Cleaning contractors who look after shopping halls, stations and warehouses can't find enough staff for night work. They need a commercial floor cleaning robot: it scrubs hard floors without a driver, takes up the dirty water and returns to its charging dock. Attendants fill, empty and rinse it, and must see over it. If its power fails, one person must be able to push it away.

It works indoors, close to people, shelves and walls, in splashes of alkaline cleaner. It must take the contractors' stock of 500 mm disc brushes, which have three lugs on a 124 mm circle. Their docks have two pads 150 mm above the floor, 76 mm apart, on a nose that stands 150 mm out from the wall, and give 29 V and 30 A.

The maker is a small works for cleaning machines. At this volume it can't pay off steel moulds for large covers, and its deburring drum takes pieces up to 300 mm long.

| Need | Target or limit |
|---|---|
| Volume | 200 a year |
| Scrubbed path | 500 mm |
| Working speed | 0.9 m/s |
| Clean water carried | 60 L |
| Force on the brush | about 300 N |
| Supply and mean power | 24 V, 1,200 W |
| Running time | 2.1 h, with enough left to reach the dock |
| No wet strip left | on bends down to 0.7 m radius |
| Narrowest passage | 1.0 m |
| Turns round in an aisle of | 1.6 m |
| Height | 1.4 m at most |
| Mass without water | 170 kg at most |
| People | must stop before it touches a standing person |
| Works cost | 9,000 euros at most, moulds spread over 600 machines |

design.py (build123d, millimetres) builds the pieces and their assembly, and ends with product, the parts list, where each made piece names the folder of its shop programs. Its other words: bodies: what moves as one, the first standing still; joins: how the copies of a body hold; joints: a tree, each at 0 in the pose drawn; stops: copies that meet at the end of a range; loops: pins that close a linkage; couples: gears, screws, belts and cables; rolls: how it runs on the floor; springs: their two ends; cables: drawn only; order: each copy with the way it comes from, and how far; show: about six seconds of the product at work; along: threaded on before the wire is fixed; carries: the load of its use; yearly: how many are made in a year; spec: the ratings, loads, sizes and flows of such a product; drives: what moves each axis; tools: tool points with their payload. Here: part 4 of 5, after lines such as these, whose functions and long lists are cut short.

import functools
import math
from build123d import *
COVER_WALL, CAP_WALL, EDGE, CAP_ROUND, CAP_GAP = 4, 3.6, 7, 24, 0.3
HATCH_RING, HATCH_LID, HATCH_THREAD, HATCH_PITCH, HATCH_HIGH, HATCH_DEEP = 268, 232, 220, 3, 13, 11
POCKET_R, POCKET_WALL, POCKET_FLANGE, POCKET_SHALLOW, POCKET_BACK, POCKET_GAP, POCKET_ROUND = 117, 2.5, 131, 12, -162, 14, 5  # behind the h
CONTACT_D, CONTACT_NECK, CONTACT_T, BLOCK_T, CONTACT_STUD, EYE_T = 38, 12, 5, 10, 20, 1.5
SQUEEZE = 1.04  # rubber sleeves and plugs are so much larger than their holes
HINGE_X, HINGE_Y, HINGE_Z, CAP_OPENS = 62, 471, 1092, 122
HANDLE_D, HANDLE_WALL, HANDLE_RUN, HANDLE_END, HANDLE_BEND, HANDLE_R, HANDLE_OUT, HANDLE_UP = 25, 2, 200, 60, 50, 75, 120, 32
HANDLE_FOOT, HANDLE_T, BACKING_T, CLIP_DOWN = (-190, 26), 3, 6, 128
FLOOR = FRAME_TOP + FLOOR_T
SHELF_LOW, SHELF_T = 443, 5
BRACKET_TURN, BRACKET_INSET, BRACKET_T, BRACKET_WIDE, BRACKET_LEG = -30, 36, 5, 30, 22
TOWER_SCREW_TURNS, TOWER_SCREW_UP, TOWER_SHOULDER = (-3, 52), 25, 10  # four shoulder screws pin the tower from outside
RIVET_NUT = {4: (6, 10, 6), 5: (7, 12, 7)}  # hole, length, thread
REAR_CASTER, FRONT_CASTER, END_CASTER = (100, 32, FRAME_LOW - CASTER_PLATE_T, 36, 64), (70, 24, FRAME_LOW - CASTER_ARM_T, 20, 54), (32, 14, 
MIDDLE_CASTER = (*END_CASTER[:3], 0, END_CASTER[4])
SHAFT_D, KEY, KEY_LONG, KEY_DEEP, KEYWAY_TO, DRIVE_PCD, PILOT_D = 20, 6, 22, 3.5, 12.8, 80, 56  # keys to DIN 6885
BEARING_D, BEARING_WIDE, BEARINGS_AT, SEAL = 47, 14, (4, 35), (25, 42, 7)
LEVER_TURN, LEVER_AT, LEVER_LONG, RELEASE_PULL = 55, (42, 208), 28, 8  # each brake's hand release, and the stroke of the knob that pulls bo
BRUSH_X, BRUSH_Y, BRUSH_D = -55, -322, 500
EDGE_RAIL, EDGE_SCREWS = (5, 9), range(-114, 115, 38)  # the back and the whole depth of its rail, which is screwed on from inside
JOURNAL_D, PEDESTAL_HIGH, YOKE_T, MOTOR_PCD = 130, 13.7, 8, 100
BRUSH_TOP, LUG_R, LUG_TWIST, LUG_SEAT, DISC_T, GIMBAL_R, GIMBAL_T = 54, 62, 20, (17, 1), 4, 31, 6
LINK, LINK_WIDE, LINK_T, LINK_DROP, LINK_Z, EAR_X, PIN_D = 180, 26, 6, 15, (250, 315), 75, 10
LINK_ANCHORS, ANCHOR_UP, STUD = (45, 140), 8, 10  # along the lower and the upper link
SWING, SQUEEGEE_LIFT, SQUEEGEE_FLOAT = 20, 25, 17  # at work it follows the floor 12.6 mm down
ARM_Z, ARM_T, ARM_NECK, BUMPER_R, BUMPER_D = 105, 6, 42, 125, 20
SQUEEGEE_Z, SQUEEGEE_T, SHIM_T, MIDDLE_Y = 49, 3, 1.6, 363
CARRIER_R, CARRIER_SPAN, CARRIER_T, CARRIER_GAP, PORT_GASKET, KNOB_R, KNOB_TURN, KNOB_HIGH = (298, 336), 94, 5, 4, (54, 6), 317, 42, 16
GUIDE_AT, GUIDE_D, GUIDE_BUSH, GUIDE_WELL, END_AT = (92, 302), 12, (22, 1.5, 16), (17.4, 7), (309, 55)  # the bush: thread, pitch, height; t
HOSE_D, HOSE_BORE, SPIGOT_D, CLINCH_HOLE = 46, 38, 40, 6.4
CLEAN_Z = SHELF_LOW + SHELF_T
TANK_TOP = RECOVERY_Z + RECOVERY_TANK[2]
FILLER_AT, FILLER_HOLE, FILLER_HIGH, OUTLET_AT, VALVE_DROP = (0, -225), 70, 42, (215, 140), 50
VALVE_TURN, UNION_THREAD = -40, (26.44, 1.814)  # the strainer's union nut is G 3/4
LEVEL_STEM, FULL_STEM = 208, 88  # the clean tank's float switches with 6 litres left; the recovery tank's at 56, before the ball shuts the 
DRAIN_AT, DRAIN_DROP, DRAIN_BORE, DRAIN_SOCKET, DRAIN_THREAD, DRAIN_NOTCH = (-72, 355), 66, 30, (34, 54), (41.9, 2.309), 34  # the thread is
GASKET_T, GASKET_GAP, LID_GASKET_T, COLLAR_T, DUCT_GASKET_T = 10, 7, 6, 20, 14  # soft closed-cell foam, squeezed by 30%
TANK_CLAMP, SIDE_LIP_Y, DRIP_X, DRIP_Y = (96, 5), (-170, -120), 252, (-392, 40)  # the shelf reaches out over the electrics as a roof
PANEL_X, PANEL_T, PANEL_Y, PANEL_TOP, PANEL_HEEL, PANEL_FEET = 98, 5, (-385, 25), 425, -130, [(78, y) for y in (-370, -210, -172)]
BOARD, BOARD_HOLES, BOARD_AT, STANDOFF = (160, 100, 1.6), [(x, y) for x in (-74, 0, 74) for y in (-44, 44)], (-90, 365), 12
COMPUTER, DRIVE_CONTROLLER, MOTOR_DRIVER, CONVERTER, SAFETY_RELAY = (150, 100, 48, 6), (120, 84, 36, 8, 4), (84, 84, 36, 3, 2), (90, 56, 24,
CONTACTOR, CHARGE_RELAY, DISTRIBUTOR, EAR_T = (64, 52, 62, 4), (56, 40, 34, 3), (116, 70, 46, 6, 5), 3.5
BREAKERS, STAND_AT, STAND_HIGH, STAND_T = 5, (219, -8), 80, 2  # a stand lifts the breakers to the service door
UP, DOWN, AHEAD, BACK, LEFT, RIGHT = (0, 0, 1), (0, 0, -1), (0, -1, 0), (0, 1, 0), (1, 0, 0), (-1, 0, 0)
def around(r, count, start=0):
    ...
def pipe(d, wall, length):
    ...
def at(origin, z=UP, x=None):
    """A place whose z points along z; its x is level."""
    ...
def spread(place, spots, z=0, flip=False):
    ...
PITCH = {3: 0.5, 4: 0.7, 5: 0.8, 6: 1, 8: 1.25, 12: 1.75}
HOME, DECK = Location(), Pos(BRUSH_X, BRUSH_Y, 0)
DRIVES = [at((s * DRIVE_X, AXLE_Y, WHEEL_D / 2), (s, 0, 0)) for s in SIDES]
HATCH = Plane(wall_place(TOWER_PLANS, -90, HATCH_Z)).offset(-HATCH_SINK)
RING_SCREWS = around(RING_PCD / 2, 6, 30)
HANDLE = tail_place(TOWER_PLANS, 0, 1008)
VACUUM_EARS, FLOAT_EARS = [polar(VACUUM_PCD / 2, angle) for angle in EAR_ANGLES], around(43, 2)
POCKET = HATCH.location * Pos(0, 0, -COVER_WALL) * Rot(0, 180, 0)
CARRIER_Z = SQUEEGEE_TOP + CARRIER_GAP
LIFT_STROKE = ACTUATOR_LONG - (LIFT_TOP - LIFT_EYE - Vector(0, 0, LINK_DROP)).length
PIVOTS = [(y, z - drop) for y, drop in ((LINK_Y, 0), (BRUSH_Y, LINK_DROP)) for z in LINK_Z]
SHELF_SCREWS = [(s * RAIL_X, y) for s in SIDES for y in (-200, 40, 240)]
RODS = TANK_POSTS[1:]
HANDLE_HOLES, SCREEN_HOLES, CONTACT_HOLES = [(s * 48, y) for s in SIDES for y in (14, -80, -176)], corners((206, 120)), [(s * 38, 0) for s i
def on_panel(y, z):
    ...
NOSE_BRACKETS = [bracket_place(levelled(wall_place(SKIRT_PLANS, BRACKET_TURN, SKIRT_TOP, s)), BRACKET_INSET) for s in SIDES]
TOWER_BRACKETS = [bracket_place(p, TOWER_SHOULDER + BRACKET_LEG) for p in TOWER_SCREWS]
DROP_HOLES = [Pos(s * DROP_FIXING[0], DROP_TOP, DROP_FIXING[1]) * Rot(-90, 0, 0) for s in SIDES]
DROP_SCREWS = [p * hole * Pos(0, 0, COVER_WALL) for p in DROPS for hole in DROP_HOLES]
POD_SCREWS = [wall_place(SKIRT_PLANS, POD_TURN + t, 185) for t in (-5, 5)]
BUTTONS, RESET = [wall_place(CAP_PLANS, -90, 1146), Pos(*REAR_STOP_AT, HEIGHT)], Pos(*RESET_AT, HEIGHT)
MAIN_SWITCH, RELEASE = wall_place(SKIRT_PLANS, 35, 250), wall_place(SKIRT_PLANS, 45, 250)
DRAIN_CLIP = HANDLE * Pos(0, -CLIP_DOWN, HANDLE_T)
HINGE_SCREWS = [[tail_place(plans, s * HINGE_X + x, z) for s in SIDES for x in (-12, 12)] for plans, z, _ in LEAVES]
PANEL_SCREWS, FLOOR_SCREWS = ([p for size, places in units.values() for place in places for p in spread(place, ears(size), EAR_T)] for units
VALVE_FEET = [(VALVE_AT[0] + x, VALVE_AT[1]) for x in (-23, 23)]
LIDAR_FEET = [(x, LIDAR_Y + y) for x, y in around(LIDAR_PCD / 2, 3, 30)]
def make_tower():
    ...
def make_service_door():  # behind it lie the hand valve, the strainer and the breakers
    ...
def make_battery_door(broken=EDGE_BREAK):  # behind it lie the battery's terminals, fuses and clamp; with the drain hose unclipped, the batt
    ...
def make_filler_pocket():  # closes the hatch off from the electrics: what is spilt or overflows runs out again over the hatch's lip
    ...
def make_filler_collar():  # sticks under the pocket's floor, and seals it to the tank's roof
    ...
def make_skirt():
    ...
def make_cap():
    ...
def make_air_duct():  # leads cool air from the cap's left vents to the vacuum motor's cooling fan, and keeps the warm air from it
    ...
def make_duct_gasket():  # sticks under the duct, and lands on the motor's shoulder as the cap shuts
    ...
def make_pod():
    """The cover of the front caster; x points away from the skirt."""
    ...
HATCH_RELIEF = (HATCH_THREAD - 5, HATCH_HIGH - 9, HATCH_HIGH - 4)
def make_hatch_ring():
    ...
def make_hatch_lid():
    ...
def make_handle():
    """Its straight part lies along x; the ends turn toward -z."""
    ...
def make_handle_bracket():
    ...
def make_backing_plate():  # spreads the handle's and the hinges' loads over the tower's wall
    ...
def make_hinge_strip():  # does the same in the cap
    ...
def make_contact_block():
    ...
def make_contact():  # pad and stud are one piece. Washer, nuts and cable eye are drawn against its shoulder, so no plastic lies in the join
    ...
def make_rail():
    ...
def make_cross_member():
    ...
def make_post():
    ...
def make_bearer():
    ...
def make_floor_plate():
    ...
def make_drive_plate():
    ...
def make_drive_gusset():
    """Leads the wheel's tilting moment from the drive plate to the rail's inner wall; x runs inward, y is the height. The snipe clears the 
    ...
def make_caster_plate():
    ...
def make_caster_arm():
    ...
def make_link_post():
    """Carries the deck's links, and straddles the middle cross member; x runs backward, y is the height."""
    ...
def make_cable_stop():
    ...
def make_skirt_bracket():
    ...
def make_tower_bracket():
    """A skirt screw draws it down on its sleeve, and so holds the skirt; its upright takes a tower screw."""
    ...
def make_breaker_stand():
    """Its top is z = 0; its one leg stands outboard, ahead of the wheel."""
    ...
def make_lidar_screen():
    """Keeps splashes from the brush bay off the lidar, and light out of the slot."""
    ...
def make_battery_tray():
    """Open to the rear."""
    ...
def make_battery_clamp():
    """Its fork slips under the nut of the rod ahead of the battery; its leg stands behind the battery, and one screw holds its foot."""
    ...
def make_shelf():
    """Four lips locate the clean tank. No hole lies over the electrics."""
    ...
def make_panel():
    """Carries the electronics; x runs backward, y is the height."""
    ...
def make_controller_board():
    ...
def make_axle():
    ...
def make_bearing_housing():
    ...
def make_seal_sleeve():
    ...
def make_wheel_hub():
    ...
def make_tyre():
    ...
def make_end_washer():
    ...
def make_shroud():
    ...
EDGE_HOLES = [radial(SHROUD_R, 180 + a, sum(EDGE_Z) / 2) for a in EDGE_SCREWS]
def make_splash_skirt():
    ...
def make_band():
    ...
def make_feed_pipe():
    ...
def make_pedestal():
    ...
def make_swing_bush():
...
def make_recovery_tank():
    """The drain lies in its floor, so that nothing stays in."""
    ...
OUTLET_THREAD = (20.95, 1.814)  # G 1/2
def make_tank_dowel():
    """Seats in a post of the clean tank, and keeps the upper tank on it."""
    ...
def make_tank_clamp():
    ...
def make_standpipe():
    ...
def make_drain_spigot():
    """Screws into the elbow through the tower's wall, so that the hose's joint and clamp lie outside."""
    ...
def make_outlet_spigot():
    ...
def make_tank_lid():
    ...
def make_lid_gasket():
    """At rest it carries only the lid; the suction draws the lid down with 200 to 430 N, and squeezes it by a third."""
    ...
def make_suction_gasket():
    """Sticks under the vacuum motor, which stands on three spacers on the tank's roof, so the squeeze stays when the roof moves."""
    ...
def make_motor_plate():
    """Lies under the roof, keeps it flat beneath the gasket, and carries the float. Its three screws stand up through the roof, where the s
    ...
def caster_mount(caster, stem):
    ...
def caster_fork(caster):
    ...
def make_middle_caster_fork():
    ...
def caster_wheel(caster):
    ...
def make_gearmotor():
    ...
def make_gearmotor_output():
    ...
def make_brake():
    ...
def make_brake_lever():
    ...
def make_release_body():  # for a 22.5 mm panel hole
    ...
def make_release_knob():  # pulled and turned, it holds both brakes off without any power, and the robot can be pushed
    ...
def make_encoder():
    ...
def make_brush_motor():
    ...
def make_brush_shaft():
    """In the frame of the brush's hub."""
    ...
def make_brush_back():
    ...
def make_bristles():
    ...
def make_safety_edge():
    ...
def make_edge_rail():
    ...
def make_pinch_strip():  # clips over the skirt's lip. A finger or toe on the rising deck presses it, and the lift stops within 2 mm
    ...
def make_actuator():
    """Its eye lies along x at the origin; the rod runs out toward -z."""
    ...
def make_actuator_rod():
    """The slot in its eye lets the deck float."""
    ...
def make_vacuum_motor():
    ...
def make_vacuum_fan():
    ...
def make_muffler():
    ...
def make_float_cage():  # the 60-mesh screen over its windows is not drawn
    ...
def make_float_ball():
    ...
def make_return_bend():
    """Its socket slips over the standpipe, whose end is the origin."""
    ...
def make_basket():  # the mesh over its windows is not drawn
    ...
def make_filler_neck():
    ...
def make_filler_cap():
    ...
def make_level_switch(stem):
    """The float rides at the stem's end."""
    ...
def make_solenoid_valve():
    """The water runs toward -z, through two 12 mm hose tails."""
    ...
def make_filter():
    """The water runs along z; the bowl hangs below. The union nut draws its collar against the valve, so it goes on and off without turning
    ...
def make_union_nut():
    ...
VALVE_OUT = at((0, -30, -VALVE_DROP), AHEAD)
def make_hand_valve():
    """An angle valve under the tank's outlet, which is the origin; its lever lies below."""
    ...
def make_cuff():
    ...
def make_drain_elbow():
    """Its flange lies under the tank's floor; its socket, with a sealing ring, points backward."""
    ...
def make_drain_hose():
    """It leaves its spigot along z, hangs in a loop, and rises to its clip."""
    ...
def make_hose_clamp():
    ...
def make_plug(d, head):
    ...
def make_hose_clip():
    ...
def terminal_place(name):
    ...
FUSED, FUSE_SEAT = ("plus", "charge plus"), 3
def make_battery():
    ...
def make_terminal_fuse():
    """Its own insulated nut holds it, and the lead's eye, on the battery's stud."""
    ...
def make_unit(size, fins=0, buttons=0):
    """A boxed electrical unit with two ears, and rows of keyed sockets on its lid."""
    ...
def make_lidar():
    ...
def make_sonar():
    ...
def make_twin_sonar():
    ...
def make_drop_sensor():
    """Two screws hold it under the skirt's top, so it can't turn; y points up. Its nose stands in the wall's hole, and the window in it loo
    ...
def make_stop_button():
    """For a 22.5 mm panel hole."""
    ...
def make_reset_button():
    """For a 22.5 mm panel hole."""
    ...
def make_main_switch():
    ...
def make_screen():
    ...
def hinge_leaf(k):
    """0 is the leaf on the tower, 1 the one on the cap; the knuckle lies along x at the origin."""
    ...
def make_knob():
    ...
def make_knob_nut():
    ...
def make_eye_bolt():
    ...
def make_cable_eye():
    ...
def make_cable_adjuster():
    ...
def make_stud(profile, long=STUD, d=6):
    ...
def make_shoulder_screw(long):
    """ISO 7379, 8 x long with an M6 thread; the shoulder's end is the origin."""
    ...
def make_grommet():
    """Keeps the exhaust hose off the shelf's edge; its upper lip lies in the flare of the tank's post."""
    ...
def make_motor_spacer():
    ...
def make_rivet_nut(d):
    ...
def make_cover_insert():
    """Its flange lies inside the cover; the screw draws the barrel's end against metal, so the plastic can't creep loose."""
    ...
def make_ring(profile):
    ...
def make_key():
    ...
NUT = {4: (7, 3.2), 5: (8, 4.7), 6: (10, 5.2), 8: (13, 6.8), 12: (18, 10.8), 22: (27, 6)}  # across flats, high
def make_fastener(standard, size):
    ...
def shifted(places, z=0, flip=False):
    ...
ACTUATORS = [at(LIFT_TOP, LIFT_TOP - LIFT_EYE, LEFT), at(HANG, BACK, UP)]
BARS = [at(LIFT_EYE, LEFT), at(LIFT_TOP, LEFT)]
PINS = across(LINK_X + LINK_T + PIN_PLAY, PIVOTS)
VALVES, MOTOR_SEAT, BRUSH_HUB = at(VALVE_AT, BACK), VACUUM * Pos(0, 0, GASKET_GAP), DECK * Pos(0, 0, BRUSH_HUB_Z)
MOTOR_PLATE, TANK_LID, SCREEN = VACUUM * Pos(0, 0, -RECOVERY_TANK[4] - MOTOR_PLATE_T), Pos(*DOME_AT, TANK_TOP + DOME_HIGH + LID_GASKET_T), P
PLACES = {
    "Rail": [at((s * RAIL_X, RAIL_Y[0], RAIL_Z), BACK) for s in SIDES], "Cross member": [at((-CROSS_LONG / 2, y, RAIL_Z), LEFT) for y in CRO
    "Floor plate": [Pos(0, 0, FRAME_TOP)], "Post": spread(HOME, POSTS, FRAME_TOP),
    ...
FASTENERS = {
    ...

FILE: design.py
    "Unit screw": ("ISO4762 M4x8", PANEL_SCREWS),
    "Floor screw": ("ISO4762 M4x12", [*FLOOR_SCREWS, *spread(HOME, LIDAR_FEET, FLOOR + 4), *spread(HOME, VALVE_FEET, FLOOR + 3)]),
    "Standoff": (f"STANDOFF M3x{STANDOFF}", spread(on_panel(*BOARD_AT), BOARD_HOLES, -PANEL_T)),
    "Board screw": ("ISO4762 M3x6", spread(PLACES["Controller board"][0], BOARD_HOLES, BOARD[2])),
    "Panel screw": ("ISO4762 M5x16", spread(HOME, PANEL_FEET, FLOOR + PANEL_T)),
    "Shelf screw": ("ISO10642 M5x16", spread(HOME, SHELF_SCREWS, CLEAN_Z)),
    "Tie rod": ("ROD M8x590", spread(HOME, RODS, TANK_TOP + 19)),
    "Setting nut": ("ISO4032 M8", spread(HOME, RODS, CLEAN_Z)),
    "Tie rod nut": ("ISO7040 M8", spread(HOME, RODS, SHELF_LOW, True) + spread(HOME, RODS, TANK_TOP + TANK_CLAMP[1])),
    "Vacuum screw": ("ISO4017 M5x35", spread(MOTOR_PLATE, VACUUM_EARS, 0, True)),
    "Vacuum nut": ("ISO7040 M5", spread(MOTOR_SEAT, VACUUM_EARS, 4)),
    "Float screw": ("ISO4762 M4x8", spread(MOTOR_PLATE, FLOAT_EARS, -4, True)),
    "Sensor screw": ("ISO10642 M3x10", DROP_SCREWS),
    "Pod screw": ("TAPPING 4.2x16", shifted(POD_SCREWS, -COVER_WALL - 0.1, True)),
    "Skirt screw": ("ISO4762 M6x16", shifted(NOSE_BRACKETS, SHIM_T) + shifted(TOWER_BRACKETS, BRACKET_T)),  # they go in from above, before the tower
    "Ring screw": ("TAPPING 4.2x16", spread(POCKET, RING_SCREWS, POCKET_WALL + 0.1)),
    "Handle screw": ("ISO7380 M6x14", spread(HANDLE, HANDLE_HOLES, HANDLE_T)),
    "Clip screw": ("ISO7380 M5x16", shifted([DRAIN_CLIP], 4)),

    "Hinge screw": ("ISO7380 M5x12", shifted(HINGE_SCREWS[0] + HINGE_SCREWS[1], 3)),
    "Screen screw": ("ISO7380 M4x12", spread(SCREEN, SCREEN_HOLES, 4)),
    "Screen nut": ("ISO4032 M4", spread(SCREEN, SCREEN_HOLES, -CAP_WALL, True)),
}
PLACES.update({name: places for name, (size, places) in FASTENERS.items()})
PLACES["Panel nut"] = [*shifted(BUTTONS[:1], -CAP_WALL, True), MAIN_SWITCH, *shifted([RESET], -CAP_WALL, True), *shifted([RELEASE], -COVER_WALL - 0.25, True), *shifted(BUTTONS[1:], -CAP_WALL, True)]


def placed(name, shape=None):
    shape = make_fastener(*FASTENERS[name][0].split()) if shape is None else shape
    return [place * shape for place in PLACES[name]]


if __name__ == "__main__":
    assembly = Compound(children=[
        *placed("Rail", make_rail()),  # Rail
        *placed("Cross member", make_cross_member()),  # Cross member
        *placed("Floor plate", make_floor_plate()),  # Floor plate
        *placed("Post", make_post()),  # Post
        *placed("Bearer", make_bearer()),  # Bearer
        *placed("Drive plate", make_drive_plate()),  # Drive plate
        *placed("Drive gusset", make_drive_gusset()),  # Drive gusset
        *placed("Caster plate", make_caster_plate()),  # Caster plate
        *placed("Caster arm", make_caster_arm()),  # Caster arm
        *placed("Link post", make_link_post()),  # Link post
        *placed("Cable stop", make_cable_stop()),  # Cable stop
        *placed("Skirt bracket", make_skirt_bracket()),  # Skirt bracket
        *placed("Breaker stand", make_breaker_stand()),  # Breaker stand
        *placed("Lidar screen", make_lidar_screen()),  # Lidar screen
        *placed("Battery tray", make_battery_tray()),  # Battery tray
        *placed("Rear caster head", caster_mount(REAR_CASTER, None)),  # Rear caster head
        *placed("Rear caster fork", caster_fork(REAR_CASTER)),  # Rear caster fork
        *placed("Rear caster wheel", caster_wheel(REAR_CASTER)),  # Rear caster wheel
        *placed("Front caster head", caster_mount(FRONT_CASTER, (12, 28))),  # Front caster head
        *placed("Front caster fork", caster_fork(FRONT_CASTER)),  # Front caster fork
        *placed("Front caster wheel", caster_wheel(FRONT_CASTER)),  # Front caster wheel
        *placed("End caster head", caster_mount(END_CASTER, (8, 17))),  # End caster head
        *placed("End caster fork", caster_fork(END_CASTER)),  # End caster fork
        *placed("End caster wheel", caster_wheel(END_CASTER)),  # End caster wheel
        *placed("Middle caster fork", make_middle_caster_fork()),  # Middle caster fork
        *placed("Middle caster wheel", caster_wheel(MIDDLE_CASTER)),  # Middle caster wheel
        *placed("Gearmotor", make_gearmotor()),  # Gearmotor
        *placed("Gearmotor output", make_gearmotor_output()),  # Gearmotor output
        *placed("Wheel brake", make_brake()),  # Wheel brake
        *placed("Brake lever", make_brake_lever()),  # Brake lever
        *placed("Wheel encoder", make_encoder()),  # Wheel encoder
        *placed("Axle", make_axle()),  # Axle
        *placed("Bearing housing", make_bearing_housing()),  # Bearing housing
        *placed("Seal sleeve", make_seal_sleeve()),  # Seal sleeve
        *placed("Wheel hub", make_wheel_hub()),  # Wheel hub
        *placed("Tyre", make_tyre()),  # Tyre
        *placed("Bearing inner ring", pipe(28.6, 4.3, BEARING_WIDE)),  # Bearing inner ring
        *placed("Bearing outer ring", pipe(BEARING_D, 8.9, BEARING_WIDE)),  # Bearing outer ring
        *placed("Shaft seal", make_ring([(SEAL[0] / 2, 0), (SEAL[1] / 2 + 0.15, 0, 0.5), (SEAL[1] / 2 + 0.15, SEAL[2]), (17, SEAL[2]), (SEAL[0] / 2, 3)])),  # Shaft seal
        *placed("Key", make_key()),  # Key
        *placed("End washer", make_end_washer()),  # End washer
        *placed("Shroud", make_shroud()),  # Shroud
        *placed("Feed pipe", make_feed_pipe()),  # Feed pipe
        *placed("Splash skirt", make_splash_skirt()),  # Splash skirt
        *placed("Band", make_band()),  # Band
        *placed("Safety edge", make_safety_edge()),  # Safety edge
        *placed("Edge rail", make_edge_rail()),  # Edge rail
        *placed("Pedestal", make_pedestal()),  # Pedestal
        *placed("Yoke base", make_yoke_base()),  # Yoke base
        *placed("Yoke ear", make_yoke_ear()),  # Yoke ear
        *placed("Brush motor", make_brush_motor()),  # Brush motor
        *placed("Brush shaft", make_brush_shaft()),  # Brush shaft
        *placed("Brush hub", make_brush_hub()),  # Brush hub
        *placed("Gimbal disc", make_gimbal_disc()),  # Gimbal disc
        *placed("Gimbal screw", make_shoulder_screw(DISC_T + GIMBAL_T)),  # Gimbal screw
        *placed("Drive disc", make_drive_disc()),  # Drive disc
        *placed("Brush back", make_brush_back()),  # Brush back
        *placed("Bristles", make_bristles()),  # Bristles
        *placed("Lower link", make_lower_link()),  # Lower link
        *placed("Upper link", make_upper_link()),  # Upper link
        *placed("Link bush", make_ring([(PIN_D / 2, -1), (9, -1), (9, 0), (PIN_D / 2 + 1.04, 0), (PIN_D / 2 + 1.04, LINK_T, 0.3), (PIN_D / 2, LINK_T)])),  # Link bush
        *placed("Link pin", make_link_pin()),  # Link pin
        *placed("Lift bar", make_lift_bar()),  # Lift bar
        *placed("Top bar", make_top_bar()),  # Top bar
        *placed("Actuator", make_actuator()),  # Actuator
        *placed("Actuator rod", make_actuator_rod()),  # Actuator rod
        *placed("Hanger sleeve", make_hanger_sleeve()),  # Hanger sleeve
        *placed("Cable adjuster", make_cable_adjuster()),  # Cable adjuster
        *placed("Swing arm", make_swing_arm()),  # Swing arm
        *placed("Swing bush", make_swing_bush()),  # Swing bush
        *placed("Swing stop", make_stud([(BUMPER_D / 2, 0), (BUMPER_D / 2, 12)])),  # Swing stop
        *placed("Spring anchor", make_stud([(5, 0), (5, 0.8), (3, 0.8), (3, 15.4), (5, 15.4), (5, 17)])),  # Spring anchor
        *placed("Deck spring", make_deck_spring()),  # Deck spring
        *placed("Bush nut", make_fastener("NUT", "M22")),  # Bush nut
        *placed("Centring spring", make_centring_spring()),  # Centring spring
        *placed("Guide bush", make_guide_bush()),  # Guide bush
        *placed("Squeegee top", make_squeegee_top()),  # Squeegee top
        *placed("Front wall", make_front_wall()),  # Front wall
        *placed("Front blade", make_front_blade()),  # Front blade
        *placed("Front strap", make_front_strap()),  # Front strap
        *placed("Rear wall", make_rear_wall()),  # Rear wall
        *placed("Rear blade", make_rear_blade()),  # Rear blade
        *placed("Rear strap", make_rear_strap()),  # Rear strap
        *placed("Strap screw", make_stud([(4.5, 0), (4.5, 4), (10, 4, 0.5), (10, 8, 0.5)], d=5)),  # Strap screw
        *placed("Squeegee stud", make_squeegee_stud()),  # Squeegee stud
        *placed("Port gasket", make_port_gasket()),  # Port gasket
        *placed("Squeegee carrier", make_squeegee_carrier()),  # Squeegee carrier
        *placed("Squeegee knob", make_knob_nut()),  # Squeegee knob
        *placed("Hose port", make_hose_port()),  # Hose port
        *placed("Guide post", make_guide_post()),  # Guide post
        *placed("Load spring", make_load_spring()),  # Load spring
        *placed("Thumb screw", make_stud([(8, 0, 0.3), (8, 3.5, 0.5)], d=4)),  # Thumb screw
        *placed("Star knob", make_knob()),  # Star knob
        *placed("Eye bolt", make_eye_bolt()),  # Eye bolt
        *placed("Roller", make_roller()),  # Roller
        *placed("Roller pin", make_roller_pin()),  # Roller pin
        *placed("Hose cuff", make_cuff()),  # Hose cuff
        *placed("Battery", make_battery()),  # Battery
        *placed("Battery clamp", make_battery_clamp()),  # Battery clamp
        *placed("Panel", make_panel()),  # Panel
        *placed("Computer", make_unit(COMPUTER, 9)),  # Computer
        *placed("Drive controller", make_unit(DRIVE_CONTROLLER, 6)),  # Drive controller
        *placed("Motor driver", make_unit(MOTOR_DRIVER, 6)),  # Motor driver
        *placed("Converter", make_unit(CONVERTER, 3)),  # Converter
        *placed("Safety relay", make_unit(SAFETY_RELAY)),  # Safety relay
        *placed("Contactor", make_unit(CONTACTOR)),  # Contactor
        *placed("Main fuse", make_terminal_fuse()),  # Main fuse
        *placed("Charge fuse", make_terminal_fuse()),  # Charge fuse
        *placed("Charge relay", make_unit(CHARGE_RELAY)),  # Charge relay
        *placed("Distributor", make_unit(DISTRIBUTOR, buttons=BREAKERS)),  # Distributor
        *placed("Controller board", make_controller_board()),  # Controller board
        *placed("Lidar", make_lidar()),  # Lidar
        *placed("Solenoid valve", make_solenoid_valve()),  # Solenoid valve
        *placed("Water filter", make_filter()),  # Water filter
        *placed("Union nut", make_union_nut()),  # Union nut
        *placed("Hand valve", make_hand_valve()),  # Hand valve
        *placed("Small rivet nut", make_rivet_nut(4)),  # Small rivet nut
        *placed("Rivet nut", make_rivet_nut(5)),  # Rivet nut
        *placed("Shelf", make_shelf()),  # Shelf
        *placed("Grommet", make_grommet()),  # Grommet
        *placed("Tank dowel", make_tank_dowel()),  # Tank dowel
        *placed("Tank clamp", make_tank_clamp()),  # Tank clamp
        *placed("Clean tank", make_clean_tank()),  # Clean tank
        *placed("Recovery tank", make_recovery_tank()),  # Recovery tank
        *placed("Outlet spigot", make_outlet_spigot()),  # Outlet spigot
        *placed("Filler neck", make_filler_neck()),  # Filler neck
        *placed("Filler cap", make_filler_cap()),  # Filler cap
        *placed("Filler collar", make_filler_collar()),  # Filler collar
        *placed("Level sensor", make_level_switch(LEVEL_STEM)),  # Level sensor
        *placed("Full switch", make_level_switch(FULL_STEM)),  # Full switch
        *placed("Standpipe", make_standpipe()),  # Standpipe
        *placed("Return bend", make_return_bend()),  # Return bend
        *placed("Drain elbow", make_drain_elbow()),  # Drain elbow
        *placed("Drain spigot", make_drain_spigot()),  # Drain spigot
        *placed("Debris basket", make_basket()),  # Debris basket
        *placed("Lid gasket", make_lid_gasket()),  # Lid gasket
        *placed("Tank lid", make_tank_lid()),  # Tank lid
        *placed("Suction gasket", make_suction_gasket()),  # Suction gasket
        *placed("Motor plate", make_motor_plate()),  # Motor plate
        *placed("Motor spacer", make_motor_spacer()),  # Motor spacer
        *placed("Vacuum motor", make_vacuum_motor()),  # Vacuum motor
        *placed("Vacuum fan", make_vacuum_fan()),  # Vacuum fan
        *placed("Muffler", make_muffler()),  # Muffler
        *placed("Float cage", make_float_cage()),  # Float cage
        *placed("Float ball", make_float_ball()),  # Float ball
        *placed("Cover insert", make_cover_insert()),  # Cover insert
        *placed("Skirt", make_skirt()),  # Skirt
        *placed("Pinch strip", make_pinch_strip()),  # Pinch strip
        *placed("Skirt sleeve", pipe(10, 1.8, COVER_WALL)),  # Skirt sleeve
        *placed("Skirt washer", pipe(18, 5.8, SHIM_T)),  # Skirt washer
        *placed("Tower bracket", make_tower_bracket()),  # Tower bracket
        *placed("Pod", make_pod()),  # Pod
        *placed("Tower", make_tower()),  # Tower
        *placed("Tower screw", make_shoulder_screw(TOWER_SHOULDER)),  # Tower screw
        *placed("Service door", make_service_door()),  # Service door
        *placed("Battery door", make_battery_door()),  # Battery door
        *placed("Door screw", make_stud([(12, 0, 0.5), (12, 5, 0.5)], 12)),  # Door screw
        *placed("Filler pocket", make_filler_pocket()),  # Filler pocket
        *placed("Cap", make_cap()),  # Cap
        *placed("Air duct", make_air_duct()),  # Air duct
        *placed("Duct gasket", make_duct_gasket()),  # Duct gasket
        *placed("Hatch ring", make_hatch_ring()),  # Hatch ring
        *placed("Hatch lid", make_hatch_lid()),  # Hatch lid
        *placed("Sonar", make_sonar()),  # Sonar
        *placed("Twin sonar", make_twin_sonar()),  # Twin sonar
        *placed("Drop sensor", make_drop_sensor()),  # Drop sensor
        *placed("Contact block", make_contact_block()),  # Contact block
        *placed("Contact", make_contact()),  # Contact
        *placed("Contact washer", pipe(24, 7.8, 2)),  # Contact washer
        *placed("Contact nut", make_fastener("ISO4032", "M8")),  # Contact nut
        *placed("Cable eye", make_cable_eye()),  # Cable eye
        *placed("Main switch", make_main_switch()),  # Main switch
        *placed("Release body", make_release_body()),  # Release body
        *placed("Release knob", make_release_knob()),  # Release knob
        *placed("Handle bracket", make_handle_bracket()),  # Handle bracket
        *placed("Backing plate", make_backing_plate()),  # Backing plate
        *placed("Hinge strip", make_hinge_strip()),  # Hinge strip
        *placed("Handle", make_handle()),  # Handle
        *placed("Handle plug", make_plug(SQUEEZE * (HANDLE_D - 2 * HANDLE_WALL), HANDLE_D)),  # Handle plug
        *placed("Hose clip", make_hose_clip()),  # Hose clip
        *placed("Drain hose", make_drain_hose()),  # Drain hose
        *placed("Hose clamp", make_hose_clamp()),  # Hose clamp
        *placed("Drain plug", make_plug(SPIGOT_D, HOSE_D + 4)),  # Drain plug
        *placed("Tower leaf", hinge_leaf(0)),  # Tower leaf
        *placed("Cap leaf", hinge_leaf(1)),  # Cap leaf
        *placed("Stop button", make_stop_button()),  # Stop button
        *placed("Reset button", make_reset_button()),  # Reset button
        *placed("Screen", make_screen()),  # Screen
        *placed("Caster screw"),  # Caster screw
        *placed("Caster nut"),  # Caster nut
        *placed("Housing screw"),  # Housing screw
        *placed("Axle screw"),  # Axle screw
        *placed("End bolt"),  # End bolt
        *placed("Brush motor screw"),  # Brush motor screw
        *placed("Stud nut"),  # Stud nut
        *placed("Caster shim"),  # Caster shim
        *placed("Middle caster nut"),  # Middle caster nut
        *placed("Band nut"),  # Band nut
        *placed("Band screw"),  # Band screw
        *placed("Rail screw"),  # Rail screw
        *placed("Strap nut"),  # Strap nut
        *placed("Pin clip"),  # Pin clip
        *placed("Bar clip"),  # Bar clip
        *placed("Bar screw"),  # Bar screw
        *placed("Hanger screw"),  # Hanger screw
        *placed("Hanger washer"),  # Hanger washer
        *placed("Hanger nut"),  # Hanger nut
        *placed("Battery rod"),  # Battery rod
        *placed("Battery nut"),  # Battery nut
        *placed("Clamp screw"),  # Clamp screw
        *placed("Unit screw"),  # Unit screw
        *placed("Floor screw"),  # Floor screw
        *placed("Standoff"),  # Standoff
        *placed("Board screw"),  # Board screw
        *placed("Panel screw"),  # Panel screw
        *placed("Shelf screw"),  # Shelf screw
        *placed("Tie rod"),  # Tie rod
        *placed("Setting nut"),  # Setting nut
        *placed("Tie rod nut"),  # Tie rod nut
        *placed("Vacuum screw"),  # Vacuum screw
        *placed("Vacuum nut"),  # Vacuum nut
        *placed("Float screw"),  # Float screw
        *placed("Sensor screw"),  # Sensor screw
        *placed("Pod screw"),  # Pod screw
        *placed("Skirt screw"),  # Skirt screw
        *placed("Ring screw"),  # Ring screw
        *placed("Handle screw"),  # Handle screw
        *placed("Clip screw"),  # Clip screw
        *placed("Hinge screw"),  # Hinge screw
        *placed("Screen screw"),  # Screen screw
        *placed("Screen nut"),  # Screen nut
        *placed("Panel nut", make_fastener("NUT", "M22")),  # Panel nut
    ])


# ================================================================ the product
def copies(*names):
    """Names of copies: "Rail" gives all of that piece, "Rail-1" the one, ("Rail", 1, 2) those."""
    found = []
    for name in names:
        if isinstance(name, tuple):
            found += [f"{name[0]}-{k}" for k in name[1:]]
        else:
            found += [f"{name}-{k + 1}" for k in range(len(PLACES[name]))] if name in PLACES else [name]
    return found


def place_of(copy):
    name, _, k = copy.rpartition("-")
    return PLACES[name][int(k) - 1]


def point(place, *local):
    return [round(v, 3) for v in (place * Pos(*local or (0, 0, 0))).position]


def way(place, local=UP):
    return [round(v, 5) for v in (place * Pos(local)).position - place.position]


def put(names, source=UP, travel=60, **more):
    return [{"put": copies(*names if isinstance(names, list) else [names]), "from": list(source), "travel": travel, **more}]


def each(name, travel=20, local=UP):
    """Each copy comes in along its own axis; those that come the same way share a step."""
    steps = {}
    for copy in copies(name):
        steps.setdefault(tuple(way(place_of(copy), local)), []).append(copy)
    return [{"put": names, "from": list(source), "travel": travel} for source, names in steps.items()]


def route(name, travel, *then, local=UP):
    """Each copy leaves its place along its own axis, then goes the further moves."""
    return [{"put": [copy], "path": [[round(travel * v, 3) for v in way(place_of(copy), local)], *map(list, then)]} for copy in copies(name)]


def first(*names):
    return [{"put": copies(*names)}]


def group(name, *steps):
    return [{"group": name, "steps": sum(steps, [])}]


def joined(how, one, others):
    return [[a, b, how] for a in copies(one) for b in copies(*others if isinstance(others, list) else [others])]


def paired(how, ones, others):
    return [[a, b, how] for a, b in zip(copies(ones), copies(others))]


def made(material, finish, *names, **more):
    return {name: {"folder": name.lower().replace(" ", "_"), "material": material, "finish": finish, **more} for name in names}


def bought(what, finish, material, **grams):
    return {name.replace("_", " "): {"bought": what, "finish": finish, "material": material, "grams": g} for name, g in grams.items()}


def thread(male, d, z0, z1, spots=((0, 0),), pitch=None):
    return [{"male": male, "d": d, "pitch": pitch or PITCH[d], "from": [x, y, z0], "to": [x, y, z1]} for x, y in spots]


def side_thread(place, d, pitch, z0, z1, male=False):
    """A thread along the z of a place in the piece."""
    return [{"male": male, "d": d, "pitch": pitch, "from": point(place, 0, 0, z0), "to": point(place, 0, 0, z1)}]


def hinge(name, on, moves, place, local=UP, **more):
    return {"name": name, "type": "hinge", "on": on, "moves": moves, "at": point(place), "axis": way(place, local), **more}


def slide(name, on, moves, place, span, **more):
    return {"name": name, "type": "slide", "on": on, "moves": moves, "at": point(place), "axis": way(place), "range": span, **more}


WHITE, ORANGE, BLACK, BLACK_PAINT = "#eceef2 plastic", "#ec7426 plastic", "black plastic", "black paint"
S235, STAINLESS, ALUMINIUM, SHEET_ALUMINIUM, ACETAL = "mild steel S235", "stainless steel 304", "aluminium 6061-T6", "aluminium 5052-H32", "acetal (POM)"
GEARMOTOR = "bevel gear motor 24 V 300 W 32:1, 20 mm hollow shaft, with spring brake, hand release and safety encoder with two outputs"
EDGE_UNIT = "safety edge 20 x 16 with two channels in its tapped aluminium rail, bent to R 268"
PIECES = {
    **made("HDPE", WHITE, "Tower", "Hatch ring", "Hatch lid"), **made("HDPE", ORANGE, "Skirt"), **made("ABS", ORANGE, "Cap"), **made("ASA", ORANGE, "Pod"),
    **made("PETG", WHITE, "Service door"), **made("ASA", BLACK, "Air duct"), **made("ABS", WHITE, "Filler pocket"), **made(SHEET_ALUMINIUM, "#eceef2 paint", "Battery door"),
    **made("HDPE", "#8fb7d8 plastic", "Clean tank", "Outlet spigot"), **made("HDPE", "grey plastic", "Recovery tank", "Standpipe", "Tank lid", "Tank dowel"),
    **made(S235, BLACK_PAINT, "Rail", "Cross member", "Floor plate", "Post", "Bearer", "Drive plate", "Drive gusset", "Caster plate", "Caster arm", "Link post", "Cable stop",
           "Skirt bracket", "Breaker stand", "Lidar screen", "Battery tray", "Yoke base", "Yoke ear", "Swing arm", "Band"),
    **made("steel DC01", BLACK_PAINT, "Shroud"), **made(S235, "zinc steel", "Lower link", "Upper link", "Battery clamp", "Tower bracket"), **made(STAINLESS, BLACK_PAINT, "Feed pipe"),
    **made("steel C45", "blackened steel", "Axle"), **made("steel C45", "zinc steel", "Lift bar", "Top bar"),
    **made("stainless steel 303", "stainless steel", "Seal sleeve", "Link pin", "Roller pin"), **made("brass C360", "brass", "Guide bush"),
    **made(STAINLESS, "stainless steel", "End washer", "Drive disc", "Squeegee top", "Front wall", "Rear wall", "Front strap", "Rear strap", "Hose port", "Guide post",
           "Squeegee carrier", "Squeegee stud", "Motor plate", "Handle", "Handle bracket", "Load spring", "Centring spring", "Deck spring"),
    **made(ALUMINIUM, "aluminium", "Bearing housing", "Wheel hub", "Pedestal", "Brush hub", "Hanger sleeve", "Backing plate", "Hinge strip"), **made(SHEET_ALUMINIUM, "aluminium", "Shelf", "Tank clamp", "Panel"),
    **made(ACETAL, WHITE, "Swing bush"), **made(ACETAL, "light grey plastic", "Roller"), **made(ACETAL, BLACK, "Contact block", "Drain spigot"),
    **made("rubber NR", "black rubber", "Tyre", "Splash skirt", "Gimbal disc", "Front blade", "Rear blade"), **made("foam", "black rubber", "Lid gasket", "Suction gasket", "Port gasket", "Duct gasket", "Filler collar"),
    **made("copper", "nickel", "Contact"), **made("FR4", "green plastic", "Controller board"),
    **{name: {"bought": size, "finish": "stainless steel", "material": "stainless steel"} for name, (size, places) in FASTENERS.items()},
    "Bearing inner ring": {"bought": "BEARING 6204"}, "Bearing outer ring": {"bought": "BEARING 6204"},
    **bought("sprung swivel caster, 100 mm wheel, 120 kg", "zinc steel", "steel", Rear_caster_head=420, Rear_caster_fork=300, Rear_caster_wheel=260),
    **bought("sprung swivel caster, 70 mm wheel, M12 stem, 70 kg", BLACK_PAINT, "steel", Front_caster_head=300, Front_caster_fork=150, Front_caster_wheel=110),
    **bought("swivel caster, 32 mm wheel, M8 stem", "stainless steel", "stainless steel", End_caster_head=30, End_caster_fork=25, End_caster_wheel=15),
    **bought(GEARMOTOR, "dark grey paint", "aluminium", Gearmotor=4300, Gearmotor_output=450, Wheel_brake=540, Brake_lever=10, Wheel_encoder=90),
    **bought("fixed caster, 32 mm wheel, M8 stem", "stainless steel", "stainless steel", Middle_caster_fork=40, Middle_caster_wheel=15),
    **bought("turn-to-lock pull control for two Bowden cables, with position switch", "yellow plastic", "PA6", Release_body=45, Release_knob=30),
    **bought("radial shaft seal 25 x 42 x 7", "black rubber", "rubber NBR", Shaft_seal=14), **bought("parallel key DIN 6885 A 6 x 6 x 22", "steel", "steel", Key=5),
    **bought("brush gear motor 24 V 600 W 170 rpm, 20 mm keyed shaft, sealed, with thermal switch", "dark grey paint", "steel", Brush_motor=10800, Brush_shaft=320),
    **bought("disc brush 500 mm with three lugs", BLACK, "PP", Brush_back=2100, Bristles=900),
    **bought(EDGE_UNIT, "black rubber", "rubber EPDM", Safety_edge=210), **bought(EDGE_UNIT, BLACK_PAINT, "aluminium", Edge_rail=290),
    **bought("clip-on pinch protection strip with two channels, for a 4 mm edge", "black rubber", "rubber EPDM", Pinch_strip=110),
    **bought("linear actuator 24 V 1500 N, 50 mm stroke, 7 mm/s, self-locking, with adjustable end switches", "aluminium", "aluminium", Actuator=720, Actuator_rod=130),
    **bought("flanged plain bush 10 x 12 x 7", "dark grey plastic", ACETAL, Link_bush=1), **bought("rubber buffer 20 x 12, M6 x 10 stud", "black rubber", "rubber NR", Swing_stop=9),
    **bought("spring anchor M6", "blackened steel", "stainless steel", Spring_anchor=6), **bought("star knob 32, M6 x 12 stud", BLACK, "PA6", Star_knob=16),
    **bought("thumb screw DIN 653 M4 x 10 with locking patch", "stainless steel", "stainless steel", Thumb_screw=6), **bought("flat nut DIN 80705 M22 x 1.5", "stainless steel", "stainless steel", Bush_nut=12),
    **bought("thumb screw DIN 653 M6 x 12", "stainless steel", "stainless steel", Door_screw=20), **bought("thumb screw DIN 464 M5 x 10", "stainless steel", "stainless steel", Strap_screw=13),
    **bought("star knob 32 with M8 thread", "yellow plastic", "PA6", Squeegee_knob=14),
    **bought("shoulder screw ISO 7379 8 x 10, M6, with locking patch", "stainless steel", "stainless steel", Gimbal_screw=11), **bought("threaded hexagon spacer M5 x 7", "stainless steel", "stainless steel", Motor_spacer=8),
    **bought("shoulder screw ISO 7379 8 x 10, M6", "stainless steel", "stainless steel", Tower_screw=11), **bought("spacer sleeve 10 x 6.4 x 4", "stainless steel", "stainless steel", Skirt_sleeve=1.5),
    **bought("washer ISO 7093 M6", "stainless steel", "stainless steel", Skirt_washer=3),
    **bought("knurled flush rivet nut M4", "zinc steel", "steel", Small_rivet_nut=1), **bought("knurled flush rivet nut M5", "zinc steel", "steel", Rivet_nut=2),
    **bought("Bowden cable adjuster M6", "stainless steel", "stainless steel", Cable_adjuster=10),
    **bought("knurled flanged insert M6, 10 x 8", "stainless steel", "stainless steel", Cover_insert=8),
    **bought("washer ISO 7093 M8", "brass", "brass", Contact_washer=7), **bought("brass nut M8", "brass", "brass", Contact_nut=5), **bought("tinned cable eye M8, 6 mm2", "nickel", "copper", Cable_eye=4),
    **bought("eye bolt M6 x 6 with locking patch", "stainless steel", "stainless steel", Eye_bolt=9), **bought("push-on cuff for 38 mm suction hose", "black rubber", "rubber EPDM", Hose_cuff=35),
    **bought("LiFePO4 battery 24 V 120 Ah with protection board (BMS), thermistor, coulomb counter and CAN", "#24467a plastic", "ABS", Battery=26000),
    **bought("passively cooled industrial computer 12 V 30 W with gyroscope, Ethernet and CAN", "aluminium", "aluminium", Computer=900),
    **bought("two-channel drive controller 24 V 2 x 30 A with encoder inputs, brake outputs, safe torque off and CAN", "aluminium", "aluminium", Drive_controller=480),
    **bought("DC motor driver 24 V 60 A with soft start, current limit and current output", "aluminium", "aluminium", Motor_driver=300),
    **bought("DC converter 24 V to 12 V 100 W", "aluminium", "aluminium", Converter=220),
    **bought("programmable two-channel safety relay 24 V with monitored reset and safe speed and direction monitor for two encoders", "yellow plastic", "PA6", Safety_relay=240),
    **bought("DC contactor 24 V 200 A", BLACK, "PA6", Contactor=400), **bought("DC relay 24 V 60 A, normally open, with blocking diode and fused sense output", BLACK, "PA6", Charge_relay=140),
    **bought("terminal fuse 150 A for an M8 stud, 10 kA", "red plastic", "PA6", Main_fuse=60), **bought("terminal fuse 40 A for an M8 stud, 10 kA", "red plastic", "PA6", Charge_fuse=60),
    **bought("distribution block with minus bar and breakers of 63, 32, 32, 10 and 10 A", BLACK, "PA6", Distributor=340),
    **bought("safety lidar 12 V, 15 m, with Ethernet, switched protective fields and two safety outputs", BLACK, "aluminium", Lidar=260),
    **bought("direct-acting solenoid valve 24 V 8 W, normally shut", "dark grey plastic", "PA6", Solenoid_valve=190),
    **bought("water strainer, 80 mesh, with G 3/4 union nut, sealing washer and 12 mm hose tail", "light grey plastic", "PP", Water_filter=60, Union_nut=8),
    **bought("angle ball valve G 1/2 with G 3/4 male outlet", "#24467a plastic", "PP", Hand_valve=60),
    **bought("spin-weld filler neck 70 mm", "#8fb7d8 plastic", "HDPE", Filler_neck=40), **bought("vented tank cap 80 mm", "#24467a plastic", "PP", Filler_cap=35),
    **bought("reed float switch 208 mm in a lipped rubber bush, opens when its float sinks", BLACK, "rubber EPDM", Level_sensor=35),
    **bought("reed float switch 88 mm in a lipped rubber bush, opens when its float rises", BLACK, "rubber EPDM", Full_switch=28), **bought("push-on debris basket 76 mm", "yellow plastic", "PP", Debris_basket=40),
    **bought("push-fit return bend 40 mm", "grey plastic", "PP", Return_bend=90), **bought("spin-weld elbow with G 1 1/4 socket and sealing ring", "grey plastic", "HDPE", Drain_elbow=95),
    **bought("bypass vacuum motor 24 V 500 W, two stages, 145 mm, 12 kPa", "zinc steel", "steel", Vacuum_motor=1900, Vacuum_fan=700),
    **bought("foam-lined rubber muffler for a 38 mm horn", BLACK, "rubber EPDM", Muffler=110), **bought("float shut-off with 52 mm ball in a screened twist-off cage", WHITE, "PP", Float_cage=70, Float_ball=12),
    **bought("ultrasonic sensor 22 mm in a rubber sleeve", BLACK, "rubber EPDM", Sonar=18), **bought("twin-head ultrasonic sensor in rubber sleeves", BLACK, "rubber EPDM", Twin_sonar=25),
    **bought("safety drop sensor 24 V, multi-zone time of flight, window 35 degrees down, two safety outputs for series wiring", "#4a1a10 plastic", "PC", Drop_sensor=20),
    **bought("lit emergency stop button 22 mm, 60 mm head, two break contacts", "#c8401a plastic", "PC", Stop_button=65), **bought("push button 22 mm, two make contacts", BLACK, "PA6", Reset_button=25),
    **bought("battery switch 24 V 200 A", "red plastic", "PA6", Main_switch=130),
    **bought("panel nut M22 x 1.5", BLACK, "PA6", Panel_nut=3), **bought("touch screen 7 inch 12 V, panel mount", BLACK, "ABS", Screen=480),
    **bought("torque hinge 4 N m", BLACK_PAINT, "zinc", Tower_leaf=40, Cap_leaf=40),
    **bought("tube plug 25 x 2", "grey rubber", "TPE", Handle_plug=4), **bought("stand-off pipe clip 46 mm", BLACK, "PP", Hose_clip=14),
    **bought("drain hose 38 mm x 1 m with cuff", "black rubber", "rubber EPDM", Drain_hose=500), **bought("worm-drive hose clamp 32-50", "stainless steel", "stainless steel", Hose_clamp=25),
    **bought("hose plug 40 mm", "grey plastic", "PP", Drain_plug=20), **bought("rubber grommet 44 x 66 x 5", "black rubber", "rubber EPDM", Grommet=20),
}

THREADS = {
    "Front caster head": thread(True, 12, 0, 28), "End caster head": thread(True, 8, 0, 17), "Gearmotor": thread(False, 8, 0, -14, around(DRIVE_PCD / 2, 4, 45)),
    "Brush motor": thread(False, 8, 0, 19, around(MOTOR_PCD / 2, 4, 45)), "Brush shaft": thread(False, 8, 1, 21), "Star knob": thread(True, 6, 0, -12),
    "Middle caster fork": thread(True, 8, 0, 17), "Strap screw": thread(True, 5, 0, -STUD), "Squeegee knob": thread(False, 8, 0, KNOB_HIGH), "Squeegee stud": thread(True, 8, STUD_TOP, CARRIER_Z + 3),
    "Cover insert": thread(False, 6, -2 * COVER_WALL, 2), "Contact nut": thread(False, 8, 0, NUT[8][1]), "Contact": thread(True, 8, -COVER_WALL - CONTACT_STUD, -COVER_WALL - 2),
    "Door screw": thread(True, 6, 0, -12), "Thumb screw": thread(True, 4, 0, -STUD), "Gimbal screw": thread(True, 6, 0, -11), "Tower screw": thread(True, 6, 0, -11), "Bush nut": thread(False, 22, 0, 6, pitch=1.5),
    "Guide bush": thread(True, GUIDE_BUSH[0], GUIDE_BUSH[2], GUIDE_RELIEF[2], pitch=GUIDE_BUSH[1]),
    **{name: thread(False, d, RIVET_NUT[d][2] - RIVET_NUT[d][1], -RIVET_NUT[d][1]) for name, d in (("Small rivet nut", 4), ("Rivet nut", 5))},
    **{name: thread(True, 6, 0, -STUD) for name in ("Swing stop", "Spring anchor")}, **{name: thread(True, 6, 0, -6) for name in ("Cable adjuster", "Eye bolt")},
    "Drop sensor": [t for hole in DROP_HOLES for t in side_thread(hole, 3, PITCH[3], 0, -8)], "Edge rail": [t for hole in EDGE_HOLES for t in side_thread(hole, 4, PITCH[4], 0, EDGE_RAIL[0])],
    "Battery": [t for name in FUSED for t in side_thread(terminal_place(name), 8, PITCH[8], FUSE_SEAT + 12, FUSE_SEAT, True)],
    **{name: thread(False, 8, 0, 16) for name in ("Main fuse", "Charge fuse")}, "Motor spacer": thread(False, 5, 0, GASKET_GAP),
    "Outlet spigot": thread(True, OUTLET_THREAD[0], 30, 14, pitch=OUTLET_THREAD[1]), "Union nut": thread(False, UNION_THREAD[0], -9, 3, pitch=UNION_THREAD[1]),
    "Hand valve": thread(False, OUTLET_THREAD[0], -16, -30, pitch=OUTLET_THREAD[1]) + side_thread(VALVE_OUT, *UNION_THREAD, 0, -13, True),
    "Drain elbow": side_thread(at((0, 0, -DRAIN_DROP), BACK), *DRAIN_THREAD, *DRAIN_SOCKET[::-1]), "Drain spigot": thread(True, DRAIN_THREAD[0], 0, 24, pitch=DRAIN_THREAD[1]),
    "Filler neck": thread(True, 80, FILLER_HIGH, FILLER_HIGH - 18, pitch=4), "Filler cap": thread(False, 80, -16, 0, pitch=4),
    **{name: thread(True, 22, 0, -18, pitch=1.5) for name in ("Stop button", "Reset button", "Release body")}, "Main switch": thread(True, 22, -COVER_WALL, 12, pitch=1.5), "Panel nut": thread(False, 22, 0, 6, pitch=1.5),
    "Hatch ring": thread(False, HATCH_THREAD, HATCH_HIGH - 4, -HATCH_DEEP, pitch=HATCH_PITCH), "Hatch lid": thread(True, HATCH_THREAD, -HATCH_DEEP, HATCH_RELIEF[1], pitch=HATCH_PITCH),
}
for name, threads in THREADS.items():
    PIECES[name]["threads"] = threads
for name in ("Rear caster wheel", "Front caster wheel", "End caster wheel", "Middle caster wheel"):
    PIECES[name].update(finish="dark grey rubber", material="PA6")

CASTERS = [("Rear", 1, "left rear", "frame"), ("Rear", 2, "right rear", "frame"), ("Front", 1, "front", "frame"), ("End", 1, "left end", "squeegee"), ("End", 2, "right end", "squeegee")]
HANDS = {1: "left", 2: "right"}
BODIES = {
    "frame": copies("Rail"),
    **{f"{hand} wheel": copies(*[(name, k) for name in ("Gearmotor output", "Axle", "Seal sleeve", "Wheel hub", "Tyre", "End washer", "End bolt", "Axle screw")],
                               ("Bearing inner ring", 2 * k - 1, 2 * k), ("Key", 2 * k - 1, 2 * k)) for k, hand in HANDS.items()},
    **{f"{label} caster {piece}": [f"{name} caster {piece}-{k}"] for name, k, label, _ in CASTERS for piece in ("fork", "wheel")},
    "lower links": copies("Lower link", "Lift bar", ("Link bush", 1, 3, 5, 7), ("Bar screw", 1, 2), ("Bar clip", 1, 2), ("Spring anchor", 2, 4), "Deck spring"),
    "left upper link": copies("Upper link-1", ("Link bush", 2, 4), "Spring anchor-3"), "right upper link": copies("Upper link-2", ("Link bush", 6, 8), "Spring anchor-5"),
    "deck actuator": ["Actuator-1"], "deck rod": ["Actuator rod-1"], "squeegee rod": ["Actuator rod-2"],
    "deck": copies("Shroud", "Feed pipe", "Splash skirt", "Band", "Band screw", "Safety edge", "Edge rail", "Rail screw", "Pedestal", "Yoke base", "Yoke ear", "Brush motor", "Brush motor screw",
                   "Band nut", "Swing stop", "Spring anchor-1", "Stud nut", "Centring spring", ("Link pin", 3, 4, 7, 8), ("Pin clip", 3, 4, 7, 8)),
    "brush": copies("Brush shaft", "Brush hub", "Gimbal disc", "Drive disc", "Gimbal screw", "End washer-3", "End bolt-3", "Brush back", "Bristles"),
    "swing arm": copies("Swing arm", "Swing bush", "Guide bush", "Bush nut", "Cable adjuster-2"),
    "squeegee": copies("Squeegee top", "Front wall", "Front blade", "Front strap", "Rear wall", "Rear blade", "Rear strap", "Strap screw", "Strap nut", "Hose port", "Hose cuff-1",
                       "Guide post", "Load spring", "Thumb screw", "Eye bolt", "Caster shim", "End caster head", "Roller pin",
                       "Squeegee carrier", "Squeegee stud", "Squeegee knob", "Port gasket", "Middle caster fork", "Middle caster nut"),
    "middle caster wheel": ["Middle caster wheel-1"], "release knob": ["Release knob-1"], **{f"{hand} brake lever": [f"Brake lever-{k}"] for k, hand in HANDS.items()},
    **{f"{hand} roller": [f"Roller-{k}"] for k, hand in HANDS.items()},
    "fan": ["Vacuum fan-1"], "float": ["Float ball-1"], "hatch": ["Hatch lid-1"],
    "cap": copies("Cap", "Cap leaf", ("Hinge screw", 5, 6, 7, 8), "Hinge strip", "Stop button", "Reset button", ("Panel nut", 1, 3, 5), "Air duct", "Duct gasket", "Screen", "Screen screw", "Screen nut"),
}
JOINS = [
    # MIG fillet and plug welds
    *joined("weld", "Cross member", "Rail"), *joined("weld", "Floor plate", ["Rail", "Cross member", "Cable stop", "Skirt bracket", "Breaker stand", "Lidar screen", "Battery tray"]),
    *joined("weld", "Rail-1", ("Post", 1, 2)), *joined("weld", "Rail-2", ("Post", 3, 4)), *joined("weld", "Cross member-2", "Link post"),
    *joined("weld", "Bearer-1", ("Post", 1, 2)), *joined("weld", "Bearer-2", ("Post", 3, 4)), *paired("weld", "Drive plate", "Rail"), *joined("weld", "Caster plate", "Rail"),
    *[pair for k in HANDS for pair in joined("weld", ("Drive gusset", 2 * k - 1, 2 * k), [("Drive plate", k), ("Rail", k)])],
    *joined("weld", "Caster arm", "Rail-1"), *joined("weld", "Yoke base", "Yoke ear"),
    # TIG welds in stainless steel; the feed pipe with 309L filler
    *joined("weld", "Shroud", "Feed pipe"), *joined("weld", "Squeegee top", ["Front wall", "Rear wall", "Squeegee stud"]),
    *joined("weld", "Squeegee carrier", ["Hose port", "Guide post"]), *joined("weld", "Handle", "Handle bracket"),
    # hot-gas welds in HDPE; the filler neck and the drain's elbow are spin-welded
    *joined("weld", "Clean tank", ["Outlet spigot", "Filler neck"]), *joined("weld", "Recovery tank", ["Standpipe", "Drain elbow"]),
    *[pair for k in HANDS for pair in joined("press", f"Axle-{k}", ("Bearing inner ring", 2 * k - 1, 2 * k)) + joined("press", f"Bearing housing-{k}", f"Shaft seal-{k}")],
    *paired("glue", "Tyre", "Wheel hub"), *joined("clamp", "Pinch strip", "Skirt"),
    # The foam is self-adhesive; the duct is solvent-bonded into the cap
    *joined("glue", "Vacuum motor", "Suction gasket"), *joined("glue", "Filler pocket", "Filler collar"), *joined("glue", "Squeegee top", "Port gasket"), *joined("glue", "Air duct", ["Cap", "Duct gasket"]),
    *joined("press", "Lower link-1", ("Link bush", 1, 3)), *joined("press", "Upper link-1", ("Link bush", 2, 4)),
    *joined("press", "Lower link-2", ("Link bush", 5, 7)), *joined("press", "Upper link-2", ("Link bush", 6, 8)),
    # The rivet nuts are set with a tool, and fold out behind the sheet
    *joined("press", "Floor plate", [*copies("Small rivet nut")[:-2], ("Rivet nut", 1, 2, 3, 10)]), *joined("press", "Breaker stand", copies("Small rivet nut")[-2:]),
    *joined("press", "Bearer-1", ("Rivet nut", 4, 5, 6)), *joined("press", "Bearer-2", ("Rivet nut", 7, 8, 9)),
    *joined("press", "Panel", "Standoff"), *joined("press", "Shelf", "Grommet"), *joined("rests", "Tank dowel", "Clean tank"), *joined("press", "Tower", ("Cover insert", 1, 2, 5, 6)), *joined("press", "Skirt", ("Cover insert", 3, 4)),
    *joined("press", "Contact block", "Contact"),
    *joined("press", "Front wall", ("Strap nut", *range(1, 6))), *joined("press", "Rear wall", ("Strap nut", *range(6, 12))),
    *joined("press", "Hose cuff-1", "Hose port"), *joined("press", "Standpipe", "Hose cuff-2"), *joined("press", "Return bend", ["Standpipe", "Debris basket"]), *joined("press", "Muffler", "Vacuum motor"),
    *joined("press", "Level sensor", "Clean tank"), *joined("press", "Full switch", "Recovery tank"),
    *joined("press", "Tower", ("Sonar", 1, 2)), *joined("press", "Skirt", [("Sonar", 3, 4, 5, 6), "Twin sonar"]),
    *joined("press", "Handle", "Handle plug"), *joined("press", "Drain hose", ["Drain spigot", "Drain plug"]), *joined("clamp", "Hose clamp", "Drain hose"),
    *joined("rests", "Tank lid", "Lid gasket"), *joined("rests", "Lid gasket", "Recovery tank"),  # the suction pulls the lid tight
]
LINK_TURN = 2 * math.degrees(math.asin(LINK_DROP / LINK))
FLOAT_RISE = 69 - math.sqrt(26 ** 2 - 20 ** 2)
LEVER_LIFT = math.degrees(math.asin(RELEASE_PULL / LEVER_LONG))
JOINTS = [
    *[hinge(f"{hand} wheel", "frame", f"{hand} wheel", at(DRIVES[k - 1].position, LEFT)) for k, hand in HANDS.items()],
    hinge("lower links", "frame", "lower links", at((BRUSH_X, *PIVOTS[0]), RIGHT), range=[0, LINK_TURN]),
    hinge("deck", "lower links", "deck", at((BRUSH_X, *PIVOTS[2]), LEFT), range=[0, LINK_TURN]),
    *[hinge(f"{hand} upper link", "frame", f"{hand} upper link", at(PINS[4 * k - 3].position, RIGHT), range=[0, LINK_TURN]) for k, hand in HANDS.items()],
    hinge("deck actuator", "frame", "deck actuator", BARS[1], range=[-4, 4]),
    slide("deck lift", "deck actuator", "deck rod", ACTUATORS[0] * Pos(0, 0, -120), [0, LIFT_STROKE]),
    hinge("brush", "deck", "brush", BRUSH_HUB * Pos(0, 0, 70)),
    hinge("squeegee swing", "deck", "swing arm", DECK * Pos(0, 0, ARM_Z + ARM_T / 2), range=[-SWING, SWING], holds_by="load"),
    slide("squeegee", "swing arm", "squeegee", DECK * Pos(0, GUIDE_AT[1], ARM_Z), [-SQUEEGEE_FLOAT, SQUEEGEE_LIFT]),
    slide("squeegee lift", "frame", "squeegee rod", ACTUATORS[1] * Pos(0, 0, -120), [-SQUEEGEE_FLOAT, SQUEEGEE_LIFT]),
    *[joint for name, k, label, on in CASTERS for joint in (
        hinge(f"{label} caster swivel", on, f"{label} caster fork", place_of(f"{name} caster fork-{k}")),
        hinge(f"{label} caster wheel", f"{label} caster fork", f"{label} caster wheel", place_of(f"{name} caster wheel-{k}")))],
    *[hinge(f"{hand} roller", "squeegee", f"{hand} roller", place_of(f"Roller-{k}")) for k, hand in HANDS.items()],
    hinge("middle caster wheel", "squeegee", "middle caster wheel", place_of("Middle caster wheel-1")),
    slide("brake release", "frame", "release knob", RELEASE, [0, RELEASE_PULL], holds_by=["Release body-1", "Release knob-1"]),
    *[hinge(f"{hand} brake lever", "frame", f"{hand} brake lever", place_of(f"Brake lever-{k}"), AHEAD, range=[0, LEVER_LIFT]) for k, hand in HANDS.items()],
    hinge("fan", "frame", "fan", MOTOR_SEAT * Pos(0, 0, 100)),
    slide("float", "frame", "float", place_of("Float ball-1"), [0, FLOAT_RISE], holds_by="load"),
    hinge("cap", "frame", "cap", at((0, HINGE_Y, HINGE_Z), RIGHT), range=[0, CAP_OPENS], holds_by=["Tower leaf-1", "Cap leaf-1"]),
    {**hinge("hatch", "frame", "hatch", HATCH.location), "type": "screw", "pitch": HATCH_PITCH, "range": [0, 2520], "comes_out": True},
]


def wheel_drive(k):
    out, inward, near, far = way(DRIVES[k - 1]), way(DRIVES[k - 1], DOWN), 2 * k - 1, 2 * k
    bearing = lambda n: [("Bearing inner ring", n), ("Bearing outer ring", n)]
    return [*group(f"axle {k}", first(("Axle", k)), put(bearing(near), inward, 100), put(bearing(far), out), put(("Bearing housing", k), out, 90),
                   put(("Shaft seal", k), out), put(("Seal sleeve", k), out), each(("Key", near, far), 10, LEFT)),
            *group(f"wheel {k}", first(("Wheel hub", k)), put(("Tyre", k), out)),
            {"put": copies(*[(name, k) for name in ("Gearmotor", "Gearmotor output", "Wheel brake", "Brake lever", "Wheel encoder")]), "path": [[5 * v for v in inward], [0, -2, 0], [0, 0, -320]]},
            *put(f"@axle {k}", out, 110), *each(("Housing screw", *range(4 * k - 3, 4 * k + 1)), 35), *put(f"@wheel {k}", out, 70), *each(("End washer", k)), *each(("End bolt", k), 25),
            *route(("Axle screw", k), 45, (0, 0, -200))]


def caster(name, *numbers):
    return [step for k in numbers for step in put([(f"{name} caster {piece}", k) for piece in ("head", "fork", "wheel")], DOWN, 100)]


def bushed(name, k, anchor, *bushes):
    return [*group(f"{name} {k}", first((name, k)), each(("Link bush", *bushes), 10, DOWN), each(("Spring anchor", anchor))), *put(f"@{name} {k}", UP, 220)]
